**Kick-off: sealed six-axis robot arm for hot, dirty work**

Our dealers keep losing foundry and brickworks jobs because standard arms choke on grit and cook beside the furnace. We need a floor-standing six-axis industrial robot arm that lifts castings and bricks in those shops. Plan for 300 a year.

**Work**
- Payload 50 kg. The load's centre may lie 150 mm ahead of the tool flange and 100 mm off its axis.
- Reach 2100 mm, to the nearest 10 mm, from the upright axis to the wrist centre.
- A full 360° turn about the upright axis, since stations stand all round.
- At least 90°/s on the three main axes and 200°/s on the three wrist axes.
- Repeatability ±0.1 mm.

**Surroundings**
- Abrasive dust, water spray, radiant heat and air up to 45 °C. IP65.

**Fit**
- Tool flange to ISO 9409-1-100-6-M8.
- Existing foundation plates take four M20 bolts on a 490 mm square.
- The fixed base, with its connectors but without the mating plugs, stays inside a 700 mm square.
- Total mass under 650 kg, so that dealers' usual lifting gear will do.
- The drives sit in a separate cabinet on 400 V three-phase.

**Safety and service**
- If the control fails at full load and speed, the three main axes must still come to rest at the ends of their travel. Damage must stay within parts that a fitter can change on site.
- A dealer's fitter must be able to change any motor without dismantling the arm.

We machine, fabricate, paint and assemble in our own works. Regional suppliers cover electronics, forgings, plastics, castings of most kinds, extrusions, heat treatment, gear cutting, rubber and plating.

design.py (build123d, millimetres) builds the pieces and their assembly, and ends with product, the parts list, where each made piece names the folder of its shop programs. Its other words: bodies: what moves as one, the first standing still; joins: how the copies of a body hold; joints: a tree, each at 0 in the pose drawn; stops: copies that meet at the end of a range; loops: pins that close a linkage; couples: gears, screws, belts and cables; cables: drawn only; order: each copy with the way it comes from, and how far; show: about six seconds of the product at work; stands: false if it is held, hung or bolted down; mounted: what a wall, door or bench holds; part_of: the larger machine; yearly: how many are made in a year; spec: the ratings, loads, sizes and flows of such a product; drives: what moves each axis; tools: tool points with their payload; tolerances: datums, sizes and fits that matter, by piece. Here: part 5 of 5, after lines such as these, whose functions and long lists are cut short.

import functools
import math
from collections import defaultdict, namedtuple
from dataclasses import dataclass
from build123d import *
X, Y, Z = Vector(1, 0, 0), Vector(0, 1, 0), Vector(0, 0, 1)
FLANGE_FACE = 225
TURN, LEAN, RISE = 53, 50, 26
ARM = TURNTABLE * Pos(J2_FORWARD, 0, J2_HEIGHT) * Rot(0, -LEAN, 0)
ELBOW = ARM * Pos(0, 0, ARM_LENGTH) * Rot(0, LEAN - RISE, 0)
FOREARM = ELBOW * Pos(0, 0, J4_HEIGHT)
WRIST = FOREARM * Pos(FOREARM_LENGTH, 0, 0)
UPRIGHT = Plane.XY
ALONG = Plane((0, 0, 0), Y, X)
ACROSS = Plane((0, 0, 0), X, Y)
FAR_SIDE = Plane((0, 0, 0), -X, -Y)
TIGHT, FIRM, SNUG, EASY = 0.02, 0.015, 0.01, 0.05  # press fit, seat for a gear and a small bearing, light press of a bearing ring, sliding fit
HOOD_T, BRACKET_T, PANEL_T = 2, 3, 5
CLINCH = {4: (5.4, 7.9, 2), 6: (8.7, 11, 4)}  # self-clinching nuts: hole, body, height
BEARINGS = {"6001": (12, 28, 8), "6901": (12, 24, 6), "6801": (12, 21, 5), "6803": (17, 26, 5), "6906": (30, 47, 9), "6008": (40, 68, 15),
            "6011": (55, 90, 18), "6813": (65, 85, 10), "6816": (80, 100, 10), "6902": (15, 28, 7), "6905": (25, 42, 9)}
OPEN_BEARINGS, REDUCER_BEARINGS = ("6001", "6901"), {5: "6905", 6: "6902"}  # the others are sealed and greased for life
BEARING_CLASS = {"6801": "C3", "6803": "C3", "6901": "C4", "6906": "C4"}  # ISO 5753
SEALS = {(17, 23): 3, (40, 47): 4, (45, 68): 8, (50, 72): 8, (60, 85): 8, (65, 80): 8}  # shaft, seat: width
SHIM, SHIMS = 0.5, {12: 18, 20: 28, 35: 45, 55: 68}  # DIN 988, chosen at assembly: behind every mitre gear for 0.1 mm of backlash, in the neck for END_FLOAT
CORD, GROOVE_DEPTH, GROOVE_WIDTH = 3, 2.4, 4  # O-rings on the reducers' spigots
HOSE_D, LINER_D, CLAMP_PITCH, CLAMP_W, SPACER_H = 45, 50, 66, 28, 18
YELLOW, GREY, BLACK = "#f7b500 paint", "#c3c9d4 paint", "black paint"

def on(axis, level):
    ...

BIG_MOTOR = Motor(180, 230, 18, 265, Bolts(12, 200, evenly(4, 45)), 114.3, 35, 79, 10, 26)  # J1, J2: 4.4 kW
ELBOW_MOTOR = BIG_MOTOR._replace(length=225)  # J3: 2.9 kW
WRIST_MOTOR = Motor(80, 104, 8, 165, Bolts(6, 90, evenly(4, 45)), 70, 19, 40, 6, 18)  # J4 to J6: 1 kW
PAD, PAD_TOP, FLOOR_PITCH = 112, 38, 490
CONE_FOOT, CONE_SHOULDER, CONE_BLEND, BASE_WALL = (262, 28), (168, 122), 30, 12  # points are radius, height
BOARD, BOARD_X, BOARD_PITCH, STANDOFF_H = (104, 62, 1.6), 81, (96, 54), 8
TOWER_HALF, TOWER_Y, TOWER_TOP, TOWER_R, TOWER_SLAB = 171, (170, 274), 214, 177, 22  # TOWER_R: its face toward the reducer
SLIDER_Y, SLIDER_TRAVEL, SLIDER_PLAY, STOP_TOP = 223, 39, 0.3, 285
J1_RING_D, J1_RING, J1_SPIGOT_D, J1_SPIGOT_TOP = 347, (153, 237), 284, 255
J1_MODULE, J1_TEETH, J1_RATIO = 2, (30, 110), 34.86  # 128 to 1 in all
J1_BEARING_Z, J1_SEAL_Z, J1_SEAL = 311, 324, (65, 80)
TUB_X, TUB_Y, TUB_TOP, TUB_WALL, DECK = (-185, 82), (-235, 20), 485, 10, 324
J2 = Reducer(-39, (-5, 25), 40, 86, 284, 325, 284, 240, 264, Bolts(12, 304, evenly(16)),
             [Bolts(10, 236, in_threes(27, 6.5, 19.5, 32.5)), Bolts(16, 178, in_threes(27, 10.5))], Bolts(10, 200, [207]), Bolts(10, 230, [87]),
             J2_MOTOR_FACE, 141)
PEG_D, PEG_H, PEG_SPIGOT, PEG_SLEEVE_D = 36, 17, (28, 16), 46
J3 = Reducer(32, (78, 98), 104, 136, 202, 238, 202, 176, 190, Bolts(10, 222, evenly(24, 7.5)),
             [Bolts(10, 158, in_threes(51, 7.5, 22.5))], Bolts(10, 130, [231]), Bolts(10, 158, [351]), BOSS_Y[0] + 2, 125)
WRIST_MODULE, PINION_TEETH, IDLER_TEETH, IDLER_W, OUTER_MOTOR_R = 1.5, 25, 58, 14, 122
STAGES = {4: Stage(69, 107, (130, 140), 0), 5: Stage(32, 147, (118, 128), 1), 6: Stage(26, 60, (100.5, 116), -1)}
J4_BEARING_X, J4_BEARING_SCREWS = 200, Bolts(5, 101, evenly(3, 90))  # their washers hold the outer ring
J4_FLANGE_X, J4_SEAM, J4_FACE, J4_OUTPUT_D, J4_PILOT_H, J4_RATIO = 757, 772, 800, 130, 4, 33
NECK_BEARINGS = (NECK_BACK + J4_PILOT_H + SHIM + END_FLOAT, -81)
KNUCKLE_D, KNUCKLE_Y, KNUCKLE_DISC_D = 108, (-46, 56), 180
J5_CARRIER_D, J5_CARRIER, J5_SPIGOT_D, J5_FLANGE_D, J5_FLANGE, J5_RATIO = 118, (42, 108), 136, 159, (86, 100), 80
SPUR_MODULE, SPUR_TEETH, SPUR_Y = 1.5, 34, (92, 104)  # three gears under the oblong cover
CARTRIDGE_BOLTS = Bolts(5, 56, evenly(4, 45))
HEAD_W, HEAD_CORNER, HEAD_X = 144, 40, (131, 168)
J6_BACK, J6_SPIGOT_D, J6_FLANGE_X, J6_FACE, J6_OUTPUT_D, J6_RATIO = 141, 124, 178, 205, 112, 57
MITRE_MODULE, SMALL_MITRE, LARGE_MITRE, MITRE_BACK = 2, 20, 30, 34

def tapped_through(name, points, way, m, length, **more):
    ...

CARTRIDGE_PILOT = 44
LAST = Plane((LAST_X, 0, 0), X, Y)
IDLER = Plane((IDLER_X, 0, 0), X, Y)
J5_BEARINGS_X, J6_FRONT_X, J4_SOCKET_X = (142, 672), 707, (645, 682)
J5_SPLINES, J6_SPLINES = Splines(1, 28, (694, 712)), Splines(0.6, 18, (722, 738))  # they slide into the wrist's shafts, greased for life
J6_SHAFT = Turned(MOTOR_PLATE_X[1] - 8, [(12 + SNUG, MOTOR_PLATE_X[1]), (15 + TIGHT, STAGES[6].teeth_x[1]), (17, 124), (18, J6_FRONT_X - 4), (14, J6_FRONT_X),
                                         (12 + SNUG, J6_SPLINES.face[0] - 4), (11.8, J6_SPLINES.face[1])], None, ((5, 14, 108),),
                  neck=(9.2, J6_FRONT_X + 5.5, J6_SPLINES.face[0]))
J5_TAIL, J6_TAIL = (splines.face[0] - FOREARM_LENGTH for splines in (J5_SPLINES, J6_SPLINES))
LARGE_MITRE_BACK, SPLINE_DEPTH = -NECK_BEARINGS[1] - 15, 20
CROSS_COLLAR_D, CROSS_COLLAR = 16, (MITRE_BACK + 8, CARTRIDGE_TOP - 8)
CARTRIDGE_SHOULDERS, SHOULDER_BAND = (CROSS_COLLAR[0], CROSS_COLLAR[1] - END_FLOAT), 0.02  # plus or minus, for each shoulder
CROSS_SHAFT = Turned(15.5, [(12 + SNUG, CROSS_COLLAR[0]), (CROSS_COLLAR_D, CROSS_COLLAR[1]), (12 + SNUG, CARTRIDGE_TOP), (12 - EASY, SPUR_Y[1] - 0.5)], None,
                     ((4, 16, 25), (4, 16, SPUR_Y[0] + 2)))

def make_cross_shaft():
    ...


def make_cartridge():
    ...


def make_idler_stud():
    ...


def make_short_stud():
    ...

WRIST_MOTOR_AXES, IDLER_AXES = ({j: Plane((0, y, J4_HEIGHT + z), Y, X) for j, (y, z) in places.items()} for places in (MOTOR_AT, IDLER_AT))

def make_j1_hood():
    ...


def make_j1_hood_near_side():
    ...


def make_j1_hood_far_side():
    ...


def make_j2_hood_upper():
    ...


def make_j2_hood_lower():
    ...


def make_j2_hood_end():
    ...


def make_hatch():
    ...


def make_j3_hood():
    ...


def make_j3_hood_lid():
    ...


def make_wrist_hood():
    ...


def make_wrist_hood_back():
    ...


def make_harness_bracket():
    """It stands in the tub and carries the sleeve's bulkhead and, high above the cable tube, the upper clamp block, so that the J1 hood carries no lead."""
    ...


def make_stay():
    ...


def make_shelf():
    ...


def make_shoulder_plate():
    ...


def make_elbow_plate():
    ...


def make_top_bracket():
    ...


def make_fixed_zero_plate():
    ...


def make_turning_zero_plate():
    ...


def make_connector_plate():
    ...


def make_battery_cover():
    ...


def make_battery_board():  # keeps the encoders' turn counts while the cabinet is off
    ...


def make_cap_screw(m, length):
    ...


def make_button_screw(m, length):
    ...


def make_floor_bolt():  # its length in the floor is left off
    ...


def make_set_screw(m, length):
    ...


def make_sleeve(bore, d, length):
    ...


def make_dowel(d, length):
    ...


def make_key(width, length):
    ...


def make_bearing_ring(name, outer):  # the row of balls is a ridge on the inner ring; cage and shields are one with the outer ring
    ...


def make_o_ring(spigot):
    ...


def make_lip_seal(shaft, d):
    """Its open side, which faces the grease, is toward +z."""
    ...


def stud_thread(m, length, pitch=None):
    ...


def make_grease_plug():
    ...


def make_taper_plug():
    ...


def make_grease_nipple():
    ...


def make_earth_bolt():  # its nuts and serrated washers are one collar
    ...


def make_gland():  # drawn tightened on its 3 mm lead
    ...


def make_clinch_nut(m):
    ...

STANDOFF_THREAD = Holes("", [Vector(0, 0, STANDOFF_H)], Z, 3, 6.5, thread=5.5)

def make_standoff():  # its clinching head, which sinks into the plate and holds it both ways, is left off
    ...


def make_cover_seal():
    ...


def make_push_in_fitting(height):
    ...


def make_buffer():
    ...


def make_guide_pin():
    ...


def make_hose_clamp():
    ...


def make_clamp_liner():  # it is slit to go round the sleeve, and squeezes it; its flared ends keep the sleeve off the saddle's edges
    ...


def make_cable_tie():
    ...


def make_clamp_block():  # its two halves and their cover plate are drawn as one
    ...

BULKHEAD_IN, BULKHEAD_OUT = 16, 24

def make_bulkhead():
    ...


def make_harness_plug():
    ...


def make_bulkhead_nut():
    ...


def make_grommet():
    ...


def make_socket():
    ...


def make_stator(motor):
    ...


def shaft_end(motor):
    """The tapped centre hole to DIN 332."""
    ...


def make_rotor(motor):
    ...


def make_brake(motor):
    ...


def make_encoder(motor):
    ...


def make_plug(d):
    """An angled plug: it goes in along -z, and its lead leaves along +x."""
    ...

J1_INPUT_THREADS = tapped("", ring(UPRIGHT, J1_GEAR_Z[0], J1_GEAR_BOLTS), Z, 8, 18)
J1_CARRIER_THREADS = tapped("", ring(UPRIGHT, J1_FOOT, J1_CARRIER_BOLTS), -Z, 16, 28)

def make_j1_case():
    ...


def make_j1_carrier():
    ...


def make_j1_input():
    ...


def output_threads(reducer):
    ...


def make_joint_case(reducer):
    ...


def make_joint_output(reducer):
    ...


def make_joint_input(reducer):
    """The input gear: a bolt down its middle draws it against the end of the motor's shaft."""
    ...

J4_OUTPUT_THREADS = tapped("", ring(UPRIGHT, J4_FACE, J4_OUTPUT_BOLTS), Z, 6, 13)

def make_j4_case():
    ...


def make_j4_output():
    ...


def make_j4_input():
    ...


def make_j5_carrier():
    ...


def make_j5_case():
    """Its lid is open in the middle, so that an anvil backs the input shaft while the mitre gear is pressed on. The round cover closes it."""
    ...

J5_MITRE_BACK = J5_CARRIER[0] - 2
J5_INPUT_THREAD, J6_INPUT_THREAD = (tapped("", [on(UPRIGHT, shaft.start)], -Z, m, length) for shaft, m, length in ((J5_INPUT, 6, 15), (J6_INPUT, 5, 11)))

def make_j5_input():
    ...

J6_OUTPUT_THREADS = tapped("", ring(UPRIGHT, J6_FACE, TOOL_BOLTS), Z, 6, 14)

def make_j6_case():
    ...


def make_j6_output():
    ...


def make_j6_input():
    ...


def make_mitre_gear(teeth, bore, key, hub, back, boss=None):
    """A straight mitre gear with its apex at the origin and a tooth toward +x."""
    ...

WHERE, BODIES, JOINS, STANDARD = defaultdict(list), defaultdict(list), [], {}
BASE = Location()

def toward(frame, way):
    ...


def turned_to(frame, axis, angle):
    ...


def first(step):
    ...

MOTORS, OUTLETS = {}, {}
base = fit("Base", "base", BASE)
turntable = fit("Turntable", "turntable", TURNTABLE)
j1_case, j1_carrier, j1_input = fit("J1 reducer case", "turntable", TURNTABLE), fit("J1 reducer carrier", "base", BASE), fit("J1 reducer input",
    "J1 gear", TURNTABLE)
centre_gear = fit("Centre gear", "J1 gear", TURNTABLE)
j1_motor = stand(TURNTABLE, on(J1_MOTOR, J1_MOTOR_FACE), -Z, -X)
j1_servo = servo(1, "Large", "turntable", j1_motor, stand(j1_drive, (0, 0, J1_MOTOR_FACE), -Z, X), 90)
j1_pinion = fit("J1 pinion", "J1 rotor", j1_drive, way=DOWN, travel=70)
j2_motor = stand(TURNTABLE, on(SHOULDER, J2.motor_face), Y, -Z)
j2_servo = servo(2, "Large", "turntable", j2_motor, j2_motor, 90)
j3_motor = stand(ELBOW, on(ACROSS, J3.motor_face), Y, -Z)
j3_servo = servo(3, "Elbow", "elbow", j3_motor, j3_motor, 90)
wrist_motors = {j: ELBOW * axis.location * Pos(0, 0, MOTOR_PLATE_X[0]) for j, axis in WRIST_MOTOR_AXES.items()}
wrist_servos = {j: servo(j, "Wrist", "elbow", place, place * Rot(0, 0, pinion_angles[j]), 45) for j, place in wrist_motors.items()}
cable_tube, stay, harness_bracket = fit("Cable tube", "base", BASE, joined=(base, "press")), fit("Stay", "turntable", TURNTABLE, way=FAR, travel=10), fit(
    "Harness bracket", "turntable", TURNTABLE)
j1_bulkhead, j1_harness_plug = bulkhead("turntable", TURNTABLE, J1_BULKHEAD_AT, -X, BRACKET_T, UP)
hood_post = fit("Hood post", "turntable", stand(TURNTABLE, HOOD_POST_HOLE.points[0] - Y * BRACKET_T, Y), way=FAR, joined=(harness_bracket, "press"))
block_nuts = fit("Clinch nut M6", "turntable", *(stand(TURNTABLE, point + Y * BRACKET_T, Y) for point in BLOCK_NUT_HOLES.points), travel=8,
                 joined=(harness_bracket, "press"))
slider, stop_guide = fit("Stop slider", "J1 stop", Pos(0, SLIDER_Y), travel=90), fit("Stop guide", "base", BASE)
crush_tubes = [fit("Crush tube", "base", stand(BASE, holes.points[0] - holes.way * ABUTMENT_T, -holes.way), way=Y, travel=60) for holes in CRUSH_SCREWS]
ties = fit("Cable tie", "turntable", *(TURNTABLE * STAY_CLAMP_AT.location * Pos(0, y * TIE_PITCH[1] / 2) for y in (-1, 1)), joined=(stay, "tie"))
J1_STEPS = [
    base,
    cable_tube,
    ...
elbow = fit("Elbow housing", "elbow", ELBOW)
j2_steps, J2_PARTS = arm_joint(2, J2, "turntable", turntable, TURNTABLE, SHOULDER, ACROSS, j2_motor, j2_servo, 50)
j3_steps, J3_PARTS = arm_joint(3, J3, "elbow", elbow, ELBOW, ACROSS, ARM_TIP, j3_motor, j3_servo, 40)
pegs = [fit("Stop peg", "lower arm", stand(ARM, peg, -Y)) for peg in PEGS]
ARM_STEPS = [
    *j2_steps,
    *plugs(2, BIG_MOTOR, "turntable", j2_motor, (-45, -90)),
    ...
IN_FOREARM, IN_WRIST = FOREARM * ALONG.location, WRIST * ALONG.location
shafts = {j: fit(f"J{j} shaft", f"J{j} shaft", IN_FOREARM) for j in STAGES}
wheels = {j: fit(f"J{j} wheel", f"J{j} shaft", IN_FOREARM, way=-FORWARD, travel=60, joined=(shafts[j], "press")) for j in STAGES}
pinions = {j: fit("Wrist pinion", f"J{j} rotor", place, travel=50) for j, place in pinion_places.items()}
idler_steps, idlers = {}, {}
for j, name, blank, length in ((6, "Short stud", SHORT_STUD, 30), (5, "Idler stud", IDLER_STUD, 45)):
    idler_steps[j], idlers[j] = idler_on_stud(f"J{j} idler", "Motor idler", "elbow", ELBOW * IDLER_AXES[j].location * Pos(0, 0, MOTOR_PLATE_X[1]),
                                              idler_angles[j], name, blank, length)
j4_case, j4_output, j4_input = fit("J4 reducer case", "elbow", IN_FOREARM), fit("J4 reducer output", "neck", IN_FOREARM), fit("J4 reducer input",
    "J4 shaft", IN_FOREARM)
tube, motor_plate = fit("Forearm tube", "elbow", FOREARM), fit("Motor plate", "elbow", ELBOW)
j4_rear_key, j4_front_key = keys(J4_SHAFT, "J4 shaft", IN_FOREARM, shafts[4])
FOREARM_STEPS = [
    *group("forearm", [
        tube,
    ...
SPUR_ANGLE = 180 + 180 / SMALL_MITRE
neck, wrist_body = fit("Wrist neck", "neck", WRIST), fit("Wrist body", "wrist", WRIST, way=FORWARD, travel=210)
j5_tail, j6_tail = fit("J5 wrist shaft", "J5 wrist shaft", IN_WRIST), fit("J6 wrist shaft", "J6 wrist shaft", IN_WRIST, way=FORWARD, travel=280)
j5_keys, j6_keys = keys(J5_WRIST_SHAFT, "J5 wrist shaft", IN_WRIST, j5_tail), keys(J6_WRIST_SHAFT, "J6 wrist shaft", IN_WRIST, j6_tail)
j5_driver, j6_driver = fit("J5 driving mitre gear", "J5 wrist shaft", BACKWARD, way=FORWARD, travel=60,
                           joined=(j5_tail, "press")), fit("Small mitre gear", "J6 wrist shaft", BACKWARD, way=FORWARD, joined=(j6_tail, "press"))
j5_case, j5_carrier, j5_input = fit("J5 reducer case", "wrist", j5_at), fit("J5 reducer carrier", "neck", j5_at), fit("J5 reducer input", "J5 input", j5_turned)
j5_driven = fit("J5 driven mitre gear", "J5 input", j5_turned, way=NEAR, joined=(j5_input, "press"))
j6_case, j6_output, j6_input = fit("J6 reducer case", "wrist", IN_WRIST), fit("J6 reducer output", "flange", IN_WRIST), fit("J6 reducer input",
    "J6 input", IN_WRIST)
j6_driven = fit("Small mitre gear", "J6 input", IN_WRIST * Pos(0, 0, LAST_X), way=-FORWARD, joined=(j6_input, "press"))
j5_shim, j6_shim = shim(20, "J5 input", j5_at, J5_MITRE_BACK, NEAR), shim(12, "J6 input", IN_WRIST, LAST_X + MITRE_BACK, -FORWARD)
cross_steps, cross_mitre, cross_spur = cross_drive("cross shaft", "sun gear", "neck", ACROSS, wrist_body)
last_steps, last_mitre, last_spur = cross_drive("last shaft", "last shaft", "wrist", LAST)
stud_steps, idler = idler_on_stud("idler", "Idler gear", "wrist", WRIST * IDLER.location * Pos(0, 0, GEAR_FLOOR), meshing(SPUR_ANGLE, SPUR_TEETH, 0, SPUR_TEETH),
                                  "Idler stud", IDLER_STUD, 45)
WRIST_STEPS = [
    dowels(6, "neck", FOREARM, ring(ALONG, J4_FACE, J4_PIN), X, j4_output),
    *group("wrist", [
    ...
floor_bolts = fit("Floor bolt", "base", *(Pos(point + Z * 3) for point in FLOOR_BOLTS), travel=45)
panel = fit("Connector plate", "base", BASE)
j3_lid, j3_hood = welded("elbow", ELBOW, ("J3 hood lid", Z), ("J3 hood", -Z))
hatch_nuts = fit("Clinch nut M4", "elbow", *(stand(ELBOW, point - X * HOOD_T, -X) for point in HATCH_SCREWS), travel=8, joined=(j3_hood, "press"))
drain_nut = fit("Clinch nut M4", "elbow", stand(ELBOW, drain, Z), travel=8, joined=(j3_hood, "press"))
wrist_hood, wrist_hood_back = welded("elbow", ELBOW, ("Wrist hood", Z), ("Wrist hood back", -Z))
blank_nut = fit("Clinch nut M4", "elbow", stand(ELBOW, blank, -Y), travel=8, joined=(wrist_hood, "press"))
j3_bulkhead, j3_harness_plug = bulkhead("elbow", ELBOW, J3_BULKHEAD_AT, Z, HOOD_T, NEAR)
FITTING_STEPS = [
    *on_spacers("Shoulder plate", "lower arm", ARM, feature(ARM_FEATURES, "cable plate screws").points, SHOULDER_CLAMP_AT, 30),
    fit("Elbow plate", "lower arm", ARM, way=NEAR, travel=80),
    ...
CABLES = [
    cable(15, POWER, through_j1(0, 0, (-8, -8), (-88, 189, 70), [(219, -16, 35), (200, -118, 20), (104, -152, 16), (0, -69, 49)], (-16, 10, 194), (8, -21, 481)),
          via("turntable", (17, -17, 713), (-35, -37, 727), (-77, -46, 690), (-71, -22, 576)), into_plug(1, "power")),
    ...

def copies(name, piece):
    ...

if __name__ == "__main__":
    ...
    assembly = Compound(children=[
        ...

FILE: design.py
        *copies("Cross shaft", make_cross_shaft()),  # Cross shaft
        *copies("Cartridge", make_cartridge()),  # Cartridge
        *copies("Idler stud", make_idler_stud()),  # Idler stud
        *copies("Short stud", make_short_stud()),  # Short stud
        *copies("J1 hood", make_j1_hood()),  # J1 hood
        *copies("J1 hood near side", make_j1_hood_near_side()),  # J1 hood near side
        *copies("J1 hood far side", make_j1_hood_far_side()),  # J1 hood far side
        *copies("J2 hood upper", make_j2_hood_upper()),  # J2 hood upper
        *copies("J2 hood lower", make_j2_hood_lower()),  # J2 hood lower
        *copies("J2 hood end", make_j2_hood_end()),  # J2 hood end
        *copies("J3 hood", make_j3_hood()),  # J3 hood
        *copies("J3 hood lid", make_j3_hood_lid()),  # J3 hood lid
        *copies("Hatch", make_hatch()),  # Hatch
        *copies("Wrist hood", make_wrist_hood()),  # Wrist hood
        *copies("Wrist hood back", make_wrist_hood_back()),  # Wrist hood back
        *copies("Connector plate", make_connector_plate()),  # Connector plate
        *copies("Harness bracket", make_harness_bracket()),  # Harness bracket
        *copies("Stay", make_stay()),  # Stay
        *copies("Shelf", make_shelf()),  # Shelf
        *copies("Shoulder plate", make_shoulder_plate()),  # Shoulder plate
        *copies("Elbow plate", make_elbow_plate()),  # Elbow plate
        *copies("Top bracket", make_top_bracket()),  # Top bracket
        *copies("Fixed zero plate", make_fixed_zero_plate()),  # Fixed zero plate
        *copies("Turning zero plate", make_turning_zero_plate()),  # Turning zero plate
        *copies("Battery cover", make_battery_cover()),  # Battery cover
        *copies("Battery board", make_battery_board()),  # Battery board
        *copies("J1 reducer case", make_j1_case()),  # J1 reducer case
        *copies("J1 reducer carrier", make_j1_carrier()),  # J1 reducer carrier
        *copies("J1 reducer input", make_j1_input()),  # J1 reducer input
        *copies("Large motor stator", make_stator(BIG_MOTOR)),  # Large motor stator
        *copies("Large motor rotor", make_rotor(BIG_MOTOR)),  # Large motor rotor
        *copies("Large motor brake", make_brake(BIG_MOTOR)),  # Large motor brake
        *copies("Large motor encoder", make_encoder(BIG_MOTOR)),  # Large motor encoder
        *copies("Elbow motor stator", make_stator(ELBOW_MOTOR)),  # Elbow motor stator
        *copies("Elbow motor rotor", make_rotor(ELBOW_MOTOR)),  # Elbow motor rotor
        *copies("Elbow motor brake", make_brake(ELBOW_MOTOR)),  # Elbow motor brake
        *copies("Elbow motor encoder", make_encoder(ELBOW_MOTOR)),  # Elbow motor encoder
        *copies("Wrist motor stator", make_stator(WRIST_MOTOR)),  # Wrist motor stator
        *copies("Wrist motor rotor", make_rotor(WRIST_MOTOR)),  # Wrist motor rotor
        *copies("Wrist motor brake", make_brake(WRIST_MOTOR)),  # Wrist motor brake
        *copies("Wrist motor encoder", make_encoder(WRIST_MOTOR)),  # Wrist motor encoder
        *copies("J2 reducer case", make_joint_case(J2)),  # J2 reducer case
        *copies("J2 reducer output", make_joint_output(J2)),  # J2 reducer output
        *copies("J2 reducer input", make_joint_input(J2)),  # J2 reducer input
        *copies("J3 reducer case", make_joint_case(J3)),  # J3 reducer case
        *copies("J3 reducer output", make_joint_output(J3)),  # J3 reducer output
        *copies("J3 reducer input", make_joint_input(J3)),  # J3 reducer input
        *copies("J4 reducer case", make_j4_case()),  # J4 reducer case
        *copies("J4 reducer output", make_j4_output()),  # J4 reducer output
        *copies("J4 reducer input", make_j4_input()),  # J4 reducer input
        *copies("J5 driving mitre gear", make_mitre_gear(LARGE_MITRE, 35, 5, 48, LARGE_MITRE_BACK - SHIM)),  # J5 driving mitre gear
        *copies("Small mitre gear", make_mitre_gear(SMALL_MITRE, 12, 4, 26, MITRE_BACK - SHIM, boss=18)),  # Small mitre gear
        *copies("J5 reducer case", make_j5_case()),  # J5 reducer case
        *copies("J5 reducer carrier", make_j5_carrier()),  # J5 reducer carrier
        *copies("J5 reducer input", make_j5_input()),  # J5 reducer input
        *copies("J5 reducer inner ring", make_bearing_ring(REDUCER_BEARINGS[5], outer=False)),  # J5 reducer inner ring
        *copies("J5 reducer outer ring", make_bearing_ring(REDUCER_BEARINGS[5], outer=True)),  # J5 reducer outer ring
        *copies("J5 driven mitre gear", make_mitre_gear(LARGE_MITRE, 20, 6, 40, J5_MITRE_BACK - SHIM)),  # J5 driven mitre gear
        *copies("J6 reducer case", make_j6_case()),  # J6 reducer case
        *copies("J6 reducer output", make_j6_output()),  # J6 reducer output
        *copies("J6 reducer input", make_j6_input()),  # J6 reducer input
        *copies("J6 reducer inner ring", make_bearing_ring(REDUCER_BEARINGS[6], outer=False)),  # J6 reducer inner ring
        *copies("J6 reducer outer ring", make_bearing_ring(REDUCER_BEARINGS[6], outer=True)),  # J6 reducer outer ring
        *copies("Air fitting", make_push_in_fitting(9)),  # Air fitting
        *copies("Angled plug 18", make_plug(18)),  # Angled plug 18
        *copies("Angled plug 26", make_plug(26)),  # Angled plug 26
        *copies("Bearing 6001 inner ring", make_bearing_ring("6001", outer=False)),  # Bearing 6001 inner ring
        *copies("Bearing 6001 outer ring", make_bearing_ring("6001", outer=True)),  # Bearing 6001 outer ring
        *copies("Bearing 6008 inner ring", make_bearing_ring("6008", outer=False)),  # Bearing 6008 inner ring
        *copies("Bearing 6008 outer ring", make_bearing_ring("6008", outer=True)),  # Bearing 6008 outer ring
        *copies("Bearing 6011 inner ring", make_bearing_ring("6011", outer=False)),  # Bearing 6011 inner ring
        *copies("Bearing 6011 outer ring", make_bearing_ring("6011", outer=True)),  # Bearing 6011 outer ring
        *copies("Bearing 6801 inner ring", make_bearing_ring("6801", outer=False)),  # Bearing 6801 inner ring
        *copies("Bearing 6801 outer ring", make_bearing_ring("6801", outer=True)),  # Bearing 6801 outer ring
        *copies("Bearing 6803 inner ring", make_bearing_ring("6803", outer=False)),  # Bearing 6803 inner ring
        *copies("Bearing 6803 outer ring", make_bearing_ring("6803", outer=True)),  # Bearing 6803 outer ring
        *copies("Bearing 6813 inner ring", make_bearing_ring("6813", outer=False)),  # Bearing 6813 inner ring
        *copies("Bearing 6813 outer ring", make_bearing_ring("6813", outer=True)),  # Bearing 6813 outer ring
        *copies("Bearing 6816 inner ring", make_bearing_ring("6816", outer=False)),  # Bearing 6816 inner ring
        *copies("Bearing 6816 outer ring", make_bearing_ring("6816", outer=True)),  # Bearing 6816 outer ring
        *copies("Bearing 6901 inner ring", make_bearing_ring("6901", outer=False)),  # Bearing 6901 inner ring
        *copies("Bearing 6901 outer ring", make_bearing_ring("6901", outer=True)),  # Bearing 6901 outer ring
        *copies("Bearing 6906 inner ring", make_bearing_ring("6906", outer=False)),  # Bearing 6906 inner ring
        *copies("Bearing 6906 outer ring", make_bearing_ring("6906", outer=True)),  # Bearing 6906 outer ring
        *copies("Bearing spacer", make_sleeve(12.1, 18, 2)),  # Bearing spacer
        *copies("Buffer", make_buffer()),  # Buffer
        *copies("Bulkhead connector", make_bulkhead()),  # Bulkhead connector
        *copies("Bulkhead nut", make_bulkhead_nut()),  # Bulkhead nut
        *copies("Cable tie", make_cable_tie()),  # Cable tie
        *copies("Clamp block", make_clamp_block()),  # Clamp block
        *copies("Clamp liner", make_clamp_liner()),  # Clamp liner
        *copies("Clinch nut M4", make_clinch_nut(4)),  # Clinch nut M4
        *copies("Clinch nut M6", make_clinch_nut(6)),  # Clinch nut M6
        *copies("Cover seal", make_cover_seal()),  # Cover seal
        *copies("Dowel 10x20", make_dowel(10, 20)),  # Dowel 10x20
        *copies("Dowel 6x20", make_dowel(6, 20)),  # Dowel 6x20
        *copies("Earth bolt", make_earth_bolt()),  # Earth bolt
        *copies("Floor bolt", make_floor_bolt()),  # Floor bolt
        *copies("Floor washer", make_sleeve(21, 37, 3)),  # Floor washer
        *copies("Gland", make_gland()),  # Gland
        *copies("Grease fitting", make_push_in_fitting(16)),  # Grease fitting
        *copies("Grease nipple", make_grease_nipple()),  # Grease nipple
        *copies("Grease plug", make_grease_plug()),  # Grease plug
        *copies("Grommet", make_grommet()),  # Grommet
        *copies("Guide pin", make_guide_pin()),  # Guide pin
        *copies("Harness plug", make_harness_plug()),  # Harness plug
        *copies("Hood post", make_sleeve(6, CLINCH[6][0], TUB_WALL + BRACKET_T)),  # Hood post
        *copies("Hose clamp", make_hose_clamp()),  # Hose clamp
        *copies("Key 4x16", make_key(4, 16)),  # Key 4x16
        *copies("Key 5x14", make_key(5, 14)),  # Key 5x14
        *copies("Key 5x20", make_key(5, 20)),  # Key 5x20
        *copies("Key 6x12", make_key(6, 12)),  # Key 6x12
        *copies("Lip seal 17x23", make_lip_seal(17, 23)),  # Lip seal 17x23
        *copies("Lip seal 40x47", make_lip_seal(40, 47)),  # Lip seal 40x47
        *copies("Lip seal 45x68", make_lip_seal(45, 68)),  # Lip seal 45x68
        *copies("Lip seal 50x72", make_lip_seal(50, 72)),  # Lip seal 50x72
        *copies("Lip seal 60x85", make_lip_seal(60, 85)),  # Lip seal 60x85
        *copies("Lip seal 65x80", make_lip_seal(65, 80)),  # Lip seal 65x80
        *copies("O-ring 124", make_o_ring(124)),  # O-ring 124
        *copies("O-ring 136", make_o_ring(136)),  # O-ring 136
        *copies("O-ring 202", make_o_ring(202)),  # O-ring 202
        *copies("O-ring 284", make_o_ring(284)),  # O-ring 284
        *copies("Peg sleeve", make_sleeve(PEG_D - 1, PEG_SLEEVE_D, PEG_H - 1)),  # Peg sleeve
        *copies("Power socket", make_socket()),  # Power socket
        *copies("Shaft end washer", make_sleeve(6.6, 25, 3)),  # Shaft end washer
        *copies("Shim 12", make_sleeve(12 + 0.1, SHIMS[12], SHIM)),  # Shim 12
        *copies("Shim 20", make_sleeve(20 + 0.1, SHIMS[20], SHIM)),  # Shim 20
        *copies("Shim 35", make_sleeve(35 + 0.1, SHIMS[35], SHIM)),  # Shim 35
        *copies("Shim 55", make_sleeve(55 + 0.1, SHIMS[55] - 0.1, SHIM)),  # Shim 55
        *copies("Signal socket", make_socket()),  # Signal socket
        *copies("Spacer", make_sleeve(6.4, 14, SPACER_H)),  # Spacer
        *copies("Standoff", make_standoff()),  # Standoff
        *copies("Taper plug", make_taper_plug()),  # Taper plug
        *copies("Thick washer M5", make_sleeve(5.3, 15, 2)),  # Thick washer M5
        *copies("Thick washer M6", make_sleeve(6.4, 17, 3)),  # Thick washer M6
        *copies("Thrust washer", make_sleeve(18.1, 32, 1.5)),  # Thrust washer
        *copies("Washer M4", make_sleeve(4.3, 9, 0.8)),  # Washer M4
        *copies("Painted button screw M4x8", make_button_screw(4, 8)),  # Painted button screw M4x8
        *copies("Painted button screw M5x10", make_button_screw(5, 10)),  # Painted button screw M5x10
        *copies("Painted button screw M5x12", make_button_screw(5, 12)),  # Painted button screw M5x12
        *copies("Painted button screw M6x10", make_button_screw(6, 10)),  # Painted button screw M6x10
        *copies("Painted screw M8x16", make_cap_screw(8, 16)),  # Painted screw M8x16
        *copies("Painted screw M10x35", make_cap_screw(10, 35)),  # Painted screw M10x35
        *copies("Painted screw M12x25", make_cap_screw(12, 25)),  # Painted screw M12x25
        *copies("Painted screw M16x35", make_cap_screw(16, 35)),  # Painted screw M16x35
        *copies("Painted screw M16x110", make_cap_screw(16, 110)),  # Painted screw M16x110
        *copies("Plated button screw M3x6", make_button_screw(3, 6)),  # Plated button screw M3x6
        *copies("Plated button screw M4x8", make_button_screw(4, 8)),  # Plated button screw M4x8
        *copies("Plated button screw M4x10", make_button_screw(4, 10)),  # Plated button screw M4x10
        *copies("Plated button screw M6x10", make_button_screw(6, 10)),  # Plated button screw M6x10
        *copies("Plated button screw M6x12", make_button_screw(6, 12)),  # Plated button screw M6x12
        *copies("Plated button screw M6x16", make_button_screw(6, 16)),  # Plated button screw M6x16
        *copies("Plated button screw M6x30", make_button_screw(6, 30)),  # Plated button screw M6x30
        *copies("Plated button screw M6x35", make_button_screw(6, 35)),  # Plated button screw M6x35
        *copies("Plated screw M4x10", make_cap_screw(4, 10)),  # Plated screw M4x10
        *copies("Plated screw M5x10", make_cap_screw(5, 10)),  # Plated screw M5x10
        *copies("Plated screw M5x12", make_cap_screw(5, 12)),  # Plated screw M5x12
        *copies("Plated screw M5x25", make_cap_screw(5, 25)),  # Plated screw M5x25
        *copies("Plated screw M5x40", make_cap_screw(5, 40)),  # Plated screw M5x40
        *copies("Plated screw M6x16", make_cap_screw(6, 16)),  # Plated screw M6x16
        *copies("Plated screw M6x25", make_cap_screw(6, 25)),  # Plated screw M6x25
        *copies("Plated screw M6x30", make_cap_screw(6, 30)),  # Plated screw M6x30
        *copies("Plated screw M6x35", make_cap_screw(6, 35)),  # Plated screw M6x35
        *copies("Plated screw M6x45", make_cap_screw(6, 45)),  # Plated screw M6x45
        *copies("Plated screw M6x50", make_cap_screw(6, 50)),  # Plated screw M6x50
        *copies("Plated screw M8x25", make_cap_screw(8, 25)),  # Plated screw M8x25
        *copies("Plated screw M8x30", make_cap_screw(8, 30)),  # Plated screw M8x30
        *copies("Plated screw M8x45", make_cap_screw(8, 45)),  # Plated screw M8x45
        *copies("Plated screw M10x40", make_cap_screw(10, 40)),  # Plated screw M10x40
        *copies("Plated screw M10x70", make_cap_screw(10, 70)),  # Plated screw M10x70
        *copies("Plated screw M12x35", make_cap_screw(12, 35)),  # Plated screw M12x35
        *copies("Plated screw M12x50", make_cap_screw(12, 50)),  # Plated screw M12x50
        *copies("Plated screw M16x50", make_cap_screw(16, 50)),  # Plated screw M16x50
        *copies("Set screw M8x8", make_set_screw(8, 8)),  # Set screw M8x8
    ])


# ================================================================ the product
def made(folder, material, finish):
    return {"folder": folder, "material": material, "finish": finish}


def bought(name, finish, grams=None, material=None, threads=()):
    return {key: value for key, value in {"bought": name, "finish": finish, "grams": grams, "material": material, "threads": list(threads)}.items() if value}


def bearing_name(name):
    """What a ball bearing is ordered as."""
    (bore, d, width), kind = BEARINGS[name], "open" if name in OPEN_BEARINGS else "sealed"
    if name in BEARING_CLASS:
        return f"{kind} ball bearing {name} {BEARING_CLASS[name]}, {bore} x {d} x {width}"
    return f"BEARING {name}" if kind == "open" else f"sealed ball bearing {name}, {bore} x {d} x {width}"


def unit(prefix, name, **parts):
    """The parts of one bought unit: (finish, grams, tapped holes ...) for each."""
    return {f"{prefix} {part}": bought(name, finish, grams, threads=[t for holes in tapped_ for t in holes.threads()])
            for part, (finish, grams, *tapped_) in parts.items()}


def hinge(name, on_, moves, frame, point, way, limits=None, **more):
    return {"name": name, "type": "hinge", "on": on_, "moves": moves, "at": list((frame * Pos(point)).position), "axis": list(toward(frame, way)),
            **({"range": limits} if limits else {}), **more}


def spindle(name, on_, frame, point, way):
    return hinge(name, on_, name, frame, point, way)


def geared(follows, drive, ratio, *pair, **more):
    return {"follows": follows, "drive": drive, "ratio": ratio, "between": [copy if isinstance(copy, str) else first(copy) for copy in pair], **more}


def keyed(hub, shaft, place, r, at):
    """A key or a spline of a shaft stands in the straight groove of a hub."""
    return {"between": [hub, shaft], "type": "slot", "at": list((place * Pos(r, 0, at)).position), "along": list(toward(place, Z)), "axis": list(toward(place, X))}


def others_held(joint):
    return {f"J{k}": 0 for k in range(1, 7) if k != joint}


def pose(*angles, seconds):
    return {"move": {f"J{k + 1}": angle for k, angle in enumerate(angles)}, "seconds": seconds}


def drive(joint, rated, peak, speed, **more):
    return {"joint": f"J{joint}", "by": MOTORS[joint], "rated": rated, "peak": peak, "speed": speed, "brake": True, **more}


IRON, LIGHT_ALLOY, GEAR_STEEL, SHAFT_STEEL = "ductile iron", "aluminium A356", "case-hardening steel 16MnCr5", "alloy steel 42CrMo4"
SHEET, STRONG_SHEET, MILD_STEEL = "steel DC01", "structural steel S355", "mild steel S235"
MADE = {
    "Base": made("base", IRON, YELLOW),
    "Turntable": made("turntable", IRON, YELLOW),
    "Lower arm": made("lower_arm", IRON, YELLOW),
    "Elbow housing": made("elbow_housing", LIGHT_ALLOY, YELLOW),
    "Forearm tube": made("forearm_tube", LIGHT_ALLOY, GREY),
    "Wrist neck": made("wrist_neck", LIGHT_ALLOY, GREY),
    "Wrist body": made("wrist_body", LIGHT_ALLOY, GREY),
    "Oblong cover": made("oblong_cover", LIGHT_ALLOY, GREY),
    "Round cover": made("round_cover", "aluminium 6061-T6", GREY),
    "Motor plate": made("motor_plate", "aluminium 6061-T6", YELLOW),
    "Tool flange": made("tool_flange", "steel C45", "brass"),
    "Cable tube": made("cable_tube", "steel C45", "steel"),
    "Tube bush": made("tube_bush", "acetal (POM)", "black plastic"),
    "Stop peg": made("stop_peg", SHAFT_STEEL, "blackened steel"),
    "Stop slider": made("stop_slider", SHAFT_STEEL, "blackened steel"),
    "Crush tube": made("crush_tube", MILD_STEEL, "zinc steel"),
    "Stop guide": made("stop_guide", STRONG_SHEET, BLACK),
    "Centre gear": made("centre_gear", GEAR_STEEL, "steel"),
    "J1 pinion": made("j1_pinion", GEAR_STEEL, "steel"),
    "Wrist pinion": made("wrist_pinion", GEAR_STEEL, "steel"),
    "Motor idler": made("motor_idler", GEAR_STEEL, "steel"),
    "J4 wheel": made("j4_wheel", GEAR_STEEL, "steel"),
    "J5 wheel": made("j5_wheel", GEAR_STEEL, "steel"),
    "J6 wheel": made("j6_wheel", GEAR_STEEL, "steel"),
    "Spur gear": made("spur_gear", GEAR_STEEL, "steel"),
    "Idler gear": made("idler_gear", GEAR_STEEL, "steel"),
    "J4 shaft": made("j4_shaft", SHAFT_STEEL, "steel"),
    "J5 shaft": made("j5_shaft", SHAFT_STEEL, "steel"),
    "J6 shaft": made("j6_shaft", SHAFT_STEEL, "steel"),
    "J5 wrist shaft": made("j5_wrist_shaft", SHAFT_STEEL, "steel"),
    "J6 wrist shaft": made("j6_wrist_shaft", SHAFT_STEEL, "steel"),
    "Cross shaft": made("cross_shaft", SHAFT_STEEL, "steel"),
    "Cartridge": made("cartridge", "steel C45", "steel"),
    "Idler stud": made("idler_stud", SHAFT_STEEL, "steel"),
    "Short stud": made("short_stud", SHAFT_STEEL, "steel"),
    "J1 hood": made("j1_hood", SHEET, YELLOW),
    "J1 hood near side": made("j1_hood_near_side", SHEET, YELLOW),
    "J1 hood far side": made("j1_hood_far_side", SHEET, YELLOW),
    "J2 hood upper": made("j2_hood_upper", SHEET, YELLOW),
    "J2 hood lower": made("j2_hood_lower", SHEET, YELLOW),
    "J2 hood end": made("j2_hood_end", SHEET, YELLOW),
    "J3 hood": made("j3_hood", SHEET, YELLOW),
    "J3 hood lid": made("j3_hood_lid", SHEET, YELLOW),
    "Hatch": made("hatch", SHEET, YELLOW),
    "Wrist hood": made("wrist_hood", SHEET, YELLOW),
    "Wrist hood back": made("wrist_hood_back", SHEET, YELLOW),
    "Connector plate": made("connector_plate", STRONG_SHEET, YELLOW),
    "Harness bracket": made("harness_bracket", STRONG_SHEET, BLACK),
    "Stay": made("stay", STRONG_SHEET, BLACK),
    "Shelf": made("shelf", STRONG_SHEET, BLACK),
    "Shoulder plate": made("shoulder_plate", STRONG_SHEET, BLACK),
    "Elbow plate": made("elbow_plate", STRONG_SHEET, BLACK),
    "Top bracket": made("top_bracket", STRONG_SHEET, BLACK),
    "Fixed zero plate": made("fixed_zero_plate", STRONG_SHEET, BLACK),
    "Turning zero plate": made("turning_zero_plate", STRONG_SHEET, BLACK),
    "Battery cover": made("battery_cover", "PA6-GF30", "black plastic"),
    "Battery board": made("battery_board", "FR4", "green"),
}
BOUGHT = {
    **unit("J1 reducer", "hollow cycloidal reducer, size 200C, 34.86:1, with main bearings", case=(YELLOW, 22000),
           carrier=("steel", 30600, J1_CARRIER_THREADS), input=("steel", 3000, J1_INPUT_THREADS)),
    **unit("J2 reducer", "cycloidal reducer, size 320E, 141:1, with main bearings", case=("blackened steel", 13000),
           output=("blackened steel", 30000, *output_threads(J2)), input=("steel", 1300)),
    **unit("J3 reducer", "cycloidal reducer, size 160N, 125:1, with main bearings", case=("blackened steel", 6300),
           output=("blackened steel", 15800, *output_threads(J3)), input=("steel", 1000)),
    **unit("J4 reducer", "hollow cycloidal reducer, size 140, 33:1, 268 Nm, sealed, with main bearings for 1160 Nm of tilt", case=(GREY, 2700),
           output=(GREY, 3500, J4_OUTPUT_THREADS), input=("steel", 800)),
    **unit("J5 reducer", "cycloidal reducer, size 42N, 80:1, with main bearings and an input shaft on two ball bearings 6905", case=(GREY, 2000),
           carrier=("steel", 4300), input=("steel", 350, J5_INPUT_THREAD), **{"inner ring": ("steel", 17), "outer ring": ("steel", 25)}),
    **unit("J6 reducer", "cycloidal reducer, size 20E, 57:1, with main bearings and an input shaft on two ball bearings 6902", case=(GREY, 1900),
           output=("steel", 2800, J6_OUTPUT_THREADS), input=("steel", 120, J6_INPUT_THREAD), **{"inner ring": ("steel", 6), "outer ring": ("steel", 10)}),
    **unit("Large motor", "servo motor 400 V 4.4 kW 28 Nm, 71 Nm peak, to 3500 rpm, 180 flange, IP67, with shaft seal, "
           "24 V brake 43 Nm, thermal protector and absolute encoder",
           stator=(BLACK, 17500), rotor=("steel", 6000, shaft_end(BIG_MOTOR)), brake=(BLACK, 3800), encoder=("black plastic", 700)),
    **unit("Elbow motor", "servo motor 400 V 2.9 kW 18 Nm, 45 Nm peak, to 3000 rpm, 180 flange, IP67, with shaft seal, "
           "24 V brake 43 Nm, thermal protector and absolute encoder",
           stator=(BLACK, 12200), rotor=("steel", 4700, shaft_end(ELBOW_MOTOR)), brake=(BLACK, 3400), encoder=("black plastic", 700)),
    **unit("Wrist motor", "servo motor 400 V 1 kW 3.2 Nm, 9.6 Nm peak, to 5000 rpm, 80 flange, IP67, with shaft seal, "
           "24 V brake 3.2 Nm, thermal protector and absolute encoder",
           stator=(BLACK, 2100), rotor=("steel", 750, shaft_end(WRIST_MOTOR)), brake=(BLACK, 600), encoder=("black plastic", 150)),
    "Small mitre gear": bought("hardened mitre gear, module 2, 20 teeth, bore 12 with keyway", "steel", material=GEAR_STEEL),
    "J5 driving mitre gear": bought("hardened mitre gear, module 2, 30 teeth, bore 35 with keyway", "steel", material=GEAR_STEEL),
    "J5 driven mitre gear": bought("hardened mitre gear, module 2, 30 teeth, bore 20 with keyway", "steel", material=GEAR_STEEL),

    **{f"Bearing {name} {part} ring": bought(bearing_name(name), "steel", material="bearing steel 100Cr6")
       for name in BEARINGS if name not in REDUCER_BEARINGS.values() for part in ("inner", "outer")},
    "Bearing spacer": bought("support washer DIN 988 S 12 x 18 x 2", "steel", material="spring steel"),
    **{f"Shim {bore}": bought(f"shim ring DIN 988 {bore} x {d} x {SHIM}", "steel", material="spring steel") for bore, d in SHIMS.items()},
    **{f"Key {w}x{length}": bought(f"parallel key DIN 6885 A {w} x {w} x {length}", "steel", material="steel C45") for w, length in ((4, 16), (5, 14), (5, 20), (6, 12))},
    **{f"Dowel {d}x20": bought(f"ISO2338 {d}x20", "steel") for d in (6, 10)},
    "Set screw M8x8": bought("ISO4026 M8x8", "blackened steel"),
    **{f"Lip seal {shaft}x{d}": bought(f"rotary shaft seal {shaft} x {d} x {width}, FKM", "black rubber", material="rubber FKM")
       for (shaft, d), width in SEALS.items()},
    "Angled plug 18": bought("keyed angled motor plug M17, 630 V 14 A, IP67", "black plastic", 40),
    "Angled plug 26": bought("keyed angled motor plug M23, 630 V 30 A, 45 A for 3 s, IP67", "black plastic", 110),
    "Power socket": bought("keyed flange socket, mixed contacts: 9 x 30 A (45 A for 3 s), 21 x 10 A and earth, 630 V, potted, IP67", "zinc steel", 180),
    "Signal socket": bought("keyed flange socket, 48 poles, 60 V 3 A, potted, IP67", "zinc steel", 160),
    "Bulkhead connector": bought("hybrid bulkhead connector M50 for harness sleeve, 630 V 30 A, IP67", "black plastic", 220,
                                 threads=stud_thread(50, BULKHEAD_IN, 1.5)),
    "Bulkhead nut": bought("lock nut M50 x 1.5", "nickel", 40, threads=[{"male": False, "d": 50, "pitch": 1.5, "from": [0, 0, 0], "to": [0, 0, 6]}]),
    "Harness plug": bought("keyed hybrid plug 40 mm with ring nut, for the bulkhead connector, 630 V 30 A, IP67", "black plastic", 130),
    "Grommet": bought("split grommet for a 44 mm hole in 2 mm sheet", "black rubber", material="rubber EPDM"),
    **{part: bought("saddle clamp with split rubber liner, for a 45 mm sleeve", finish, material=material)
       for part, finish, material in (("Hose clamp", "zinc steel", SHEET), ("Clamp liner", "grey rubber", "rubber EPDM"))},
    "Clamp block": bought("split cable clamp block with cover plate, seven ways", "black plastic", 90),
    "Cable tie": bought("cable tie 3.6 x 200, heat-stabilised", "white plastic", material="PA6"),
    "Hood post": bought(f"self-clinching standoff M6 x {TUB_WALL + BRACKET_T}", "zinc steel", material=MILD_STEEL,
                        threads=tapped_through("", [on(UPRIGHT, TUB_WALL + BRACKET_T)], Z, 6, TUB_WALL + BRACKET_T).threads()),
    "Peg sleeve": bought(f"polyurethane buffer sleeve {PEG_D - 1} x {PEG_SLEEVE_D} x {PEG_H - 1}, 95 Shore A", "black rubber", material="TPU"),
    "Spacer": bought("spacer sleeve 6.4 x 14 x 18", "blackened steel", material=MILD_STEEL),
    "Standoff": bought(f"blind self-clinching standoff M3 x {STANDOFF_H}", "zinc steel", material=MILD_STEEL, threads=STANDOFF_THREAD.threads()),
    "Thick washer M5": bought("washer DIN 7349 M5, 5.3 x 15 x 2", "zinc steel", material="steel C45"),
    "Thick washer M6": bought("washer DIN 7349 M6, 6.4 x 17 x 3", "zinc steel", material="steel C45"),
    "Shaft end washer": bought("shaft end washer 6.6 x 25 x 3", "blackened steel", material="steel C45"),
    "Floor bolt": {**bought("floor bolt M20, class 12.9, drawn down to the floor", YELLOW, material=SHAFT_STEEL,
                            threads=stud_thread(20, PAD_TOP + 3)), "hosted": True},
    "Floor washer": bought("ISO7089 M20", YELLOW),
    "Grease plug": bought("screw plug DIN 908 M10 x 1", "zinc steel", material=MILD_STEEL, threads=stud_thread(10, 8, 1)),
    "Taper plug": bought("taper plug DIN 906 M10 x 1", "zinc steel", material=MILD_STEEL, threads=stud_thread(10, 8, 1)),
    "Grease nipple": bought("bulkhead grease nipple M10 x 1 for 6 mm tube", "zinc steel", 25, threads=stud_thread(10, BASE_WALL + 10, 1)),
    "Grease fitting": bought("high-pressure push-in fitting M10 x 1 for 6 mm tube", "nickel", 20, threads=stud_thread(10, 8, 1)),
    "Earth bolt": bought("earth bolt M8 with nuts and serrated washers", "brass", 35, threads=stud_thread(8, BASE_WALL + 14)),
    "Gland": bought("GLAND M12", "black plastic"),
    "Cover seal": bought(f"O-ring 130 x {CORD}, laid in an oblong groove", "black rubber", material="rubber EPDM"),
    "Washer M4": bought("ISO7089 M4", "zinc steel"),
    "Thrust washer": bought("PTFE-lined thrust washer 18 x 32 x 1.5", "steel", material="phosphor bronze"),
    **{f"Clinch nut M{m}": bought(f"CLINCH M{m}", "zinc steel") for m in CLINCH},
    "Air fitting": bought("push-in fitting M10 x 1 with blanking cap, for sealing air", "nickel", 20, threads=stud_thread(10, 8, 1)),
    "Buffer": bought("polyurethane stop buffer 40 x 26 with stud M10", "black plastic", 60, threads=stud_thread(10, 16)),
    "Guide pin": bought("stop pin 20 x 54 with stud M10", "blackened steel", material="steel C45", threads=stud_thread(10, 10)),
    **STANDARD,
}
CENTRE = Vector()

product = {
    "name": "Six-axis industrial robot, 50 kg payload, 2100 mm reach",
    "yearly": 300,
    "pieces": {**MADE, **BOUGHT},
    "bodies": dict(BODIES),
    "joins": JOINS,
    "joints": [
        # The controller keeps every range. J1, J2 and J3 also have a hard stop just beyond each end.
        hinge("J1", "base", "turntable", BASE, on(UPRIGHT, J1_RING[1]), Z, [TURN - 180, TURN + 180]),
        hinge("J2", "turntable", "lower arm", ARM, on(ACROSS, J2.flange[1]), Y, [LEAN - 90, LEAN + 130]),
        # With the arm leaning back, the wrist hood meets the J1 hood 40 degrees before the end of the fold: J2 must stand up first.
        hinge("J3", "lower arm", "elbow", ELBOW, on(ACROSS, J3.flange[1]), Y, [RISE - LEAN - 185, RISE - LEAN + 75], after={"J2": LEAN}),
        # The wrist's axes run together and in any pose of the arm. Their drives are coupled, so each range is given with the other axes held
        hinge("J4", "elbow", "neck", FOREARM, on(ALONG, J4_SEAM), X, [-360, 360], after=others_held(4)),
        hinge("J5", "neck", "wrist", WRIST, CENTRE, Y, [-125, 125], after=others_held(5)),
        hinge("J6", "wrist", "flange", WRIST, on(ALONG, J6_FLANGE_X), X, [-360, 360], after=others_held(6)),
        spindle("J1 gear", "turntable", BASE, on(UPRIGHT, J1_BEARING_Z), Z),
        spindle("J1 rotor", "turntable", j1_motor, CENTRE, -Z),
        spindle("J2 rotor", "turntable", j2_motor, CENTRE, Z),
        spindle("J3 rotor", "elbow", j3_motor, CENTRE, Z),
        *(spindle(f"J{j} rotor", "elbow", place, CENTRE, Z) for j, place in wrist_motors.items()),
        *(spindle(f"J{j} idler", "elbow", ELBOW, on(axis, STAGES[j].teeth_x[0]), X) for j, axis in IDLER_AXES.items()),
        spindle("J4 shaft", "elbow", FOREARM, on(ALONG, J4_BEARING_X), X),
        spindle("J5 shaft", "elbow", FOREARM, on(ALONG, J5_BEARINGS_X[0]), X),
        spindle("J6 shaft", "elbow", FOREARM, on(ALONG, J6_SHAFT.start), X),
        spindle("J5 wrist shaft", "neck", WRIST, on(ALONG, NECK_BEARINGS[0]), X),
        spindle("J6 wrist shaft", "neck", WRIST, on(ALONG, J6_TAIL), X),
        spindle("sun gear", "wrist", WRIST, on(ACROSS, SPUR_Y[0]), Y),
        spindle("J5 input", "neck", WRIST, on(FAR_SIDE, J5_FLANGE[0]), Y),
        spindle("cross shaft", "neck", WRIST, on(ACROSS, KNUCKLE_Y[1]), Y),
        spindle("idler", "wrist", WRIST, on(IDLER, SPUR_Y[0]), Y),
        spindle("last shaft", "wrist", WRIST, on(LAST, KNUCKLE_Y[1]), Y),
        spindle("J6 input", "wrist", WRIST, on(ALONG, HEAD_X[1]), X),
        # over the last 9 degrees of either end of J1 the lug takes the slider along; that meets a crush tube 2 degrees beyond the range
        {"name": "J1 stop", "type": "slide", "on": "base", "moves": "J1 stop", "at": [0, SLIDER_Y, TOWER_TOP], "axis": [1, 0, 0],
         "range": [-SLIDER_TRAVEL, SLIDER_TRAVEL]},
    ],
    "stops": [{"joint": "J1 stop", "at": way * SLIDER_TRAVEL, "between": [first(slider), first(step)]} for way, step in zip((-1, 1), crush_tubes)],
    "loops": [  # two splines and a key carry the drives past J4 and J5, so the motors of J5 and J6 also turn with the joints before theirs
        *(keyed(f"J{j} wrist shaft", f"J{j} shaft", IN_FOREARM, s.module * s.teeth / 2, sum(s.face) / 2) for j, s in ((5, J5_SPLINES), (6, J6_SPLINES))),
        keyed("sun gear", "cross shaft", turned_to(WRIST, ACROSS, SPUR_ANGLE), 7, CROSS_SHAFT.keys[1][2]),
    ],
    "couples": [
        geared("J1 gear", "J1", J1_RATIO, j1_input, j1_carrier, unit=True),
        geared("J1 rotor", "J1 gear", -J1_TEETH[1] / J1_TEETH[0], j1_pinion, centre_gear),
        geared("J2 rotor", "J2", J2.ratio, J2_PARTS[2], J2_PARTS[1], unit=True),
        geared("J3 rotor", "J3", -J3.ratio, J3_PARTS[2], J3_PARTS[1], unit=True),
        geared("J4 shaft", "J4", -J4_RATIO, j4_input, j4_output, unit=True),
        geared("J5 input", "J5", J5_RATIO, j5_input, j5_case, unit=True),
        geared("J5 wrist shaft", "J5 input", -1, j5_driver, j5_driven),
        geared("J6 input", "J6", J6_RATIO, j6_input, j6_output, unit=True),
        geared("last shaft", "J6 input", -1, last_mitre, j6_driven),
        geared("idler", "last shaft", -1, idler, last_spur),
        geared("sun gear", "idler", -1, cross_spur, idler),
        geared("J6 wrist shaft", "cross shaft", 1, j6_driver, cross_mitre),
        geared("J4 rotor", "J4 shaft", -STAGES[4].wheel / PINION_TEETH, pinions[4], wheels[4]),
        *(geared(f"J{j} idler", f"J{j} shaft", -STAGES[j].wheel / IDLER_TEETH, idlers[j], wheels[j]) for j in idlers),
        *(geared(f"J{j} rotor", f"J{j} idler", -IDLER_TEETH / PINION_TEETH, pinions[j], idlers[j]) for j in idlers),
    ],
    "drives": [  # the lesser of the reducer's rating and of motor x ratio x efficiency (0.8 a reducer, 0.98 a gear pair)
        drive(1, 1960, 4900, 150),
        drive(2, 3136, 7840, 110),
        drive(3, 1600, 4000, 130),
        drive(4, 228, 670, 250),
        drive(5, 245, 740, 240, **{"with": "J4"}),
        drive(6, 130, 400, 350, **{"with": "J4"}),  # its motor turns with J5 as well
    ],
    "tools": [{"on": "Tool flange-1", "at": list((WRIST * Pos(FLANGE_FACE, 0, 0)).position), "payload_kg": 50}],
    "tolerances": {  # the faces that set the end float of the cross shafts
        "Cartridge": {"datums": [[0, CARTRIDGE_BOLTS.d / 2, KNUCKLE_Y[1]], [0, (CARTRIDGE_PILOT - EASY) / 2, KNUCKLE_Y[1] - 10]],
                      "features": [{"at": [0, 13, z], "place": SHOULDER_BAND} for z in CARTRIDGE_SHOULDERS]},
        "Cross shaft": {"datums": [[0, 7, CROSS_COLLAR[0]], [0, (12 + SNUG) / 2, CROSS_COLLAR[0] - 4]],
                        "features": [{"at": [0, 7, CROSS_COLLAR[1]], "place": 2 * SHOULDER_BAND}]},
    },
    "cables": CABLES,
    "order": [*J1_STEPS, *ARM_STEPS, *FOREARM_STEPS, *WRIST_STEPS, *FITTING_STEPS],
    "show": [
        pose(50, 75, -10, 0, 50, 90, seconds=1.6),
        pose(50, 40, -30, 90, -45, 90, seconds=1.1),
        pose(140, 80, -25, 0, 70, -270, seconds=1.7),
        pose(0, 0, 0, 0, 0, 0, seconds=1.6),
    ],
    "stands": False,
    "mounted": [first(base)],
    "part_of": "robot cell",  # the floor bolts go into its foundation plate
    # The mass is an estimate; the watts are the sum of the motors' ratings.
    "spec": {"grams": 600000, "volts": 400, "watts": 14700, "ip": 65, "loads": [{"on": "Tool flange-1", "newtons": 490}],
             "mates": [["Tool flange-1", "PCD 100"]]},
}
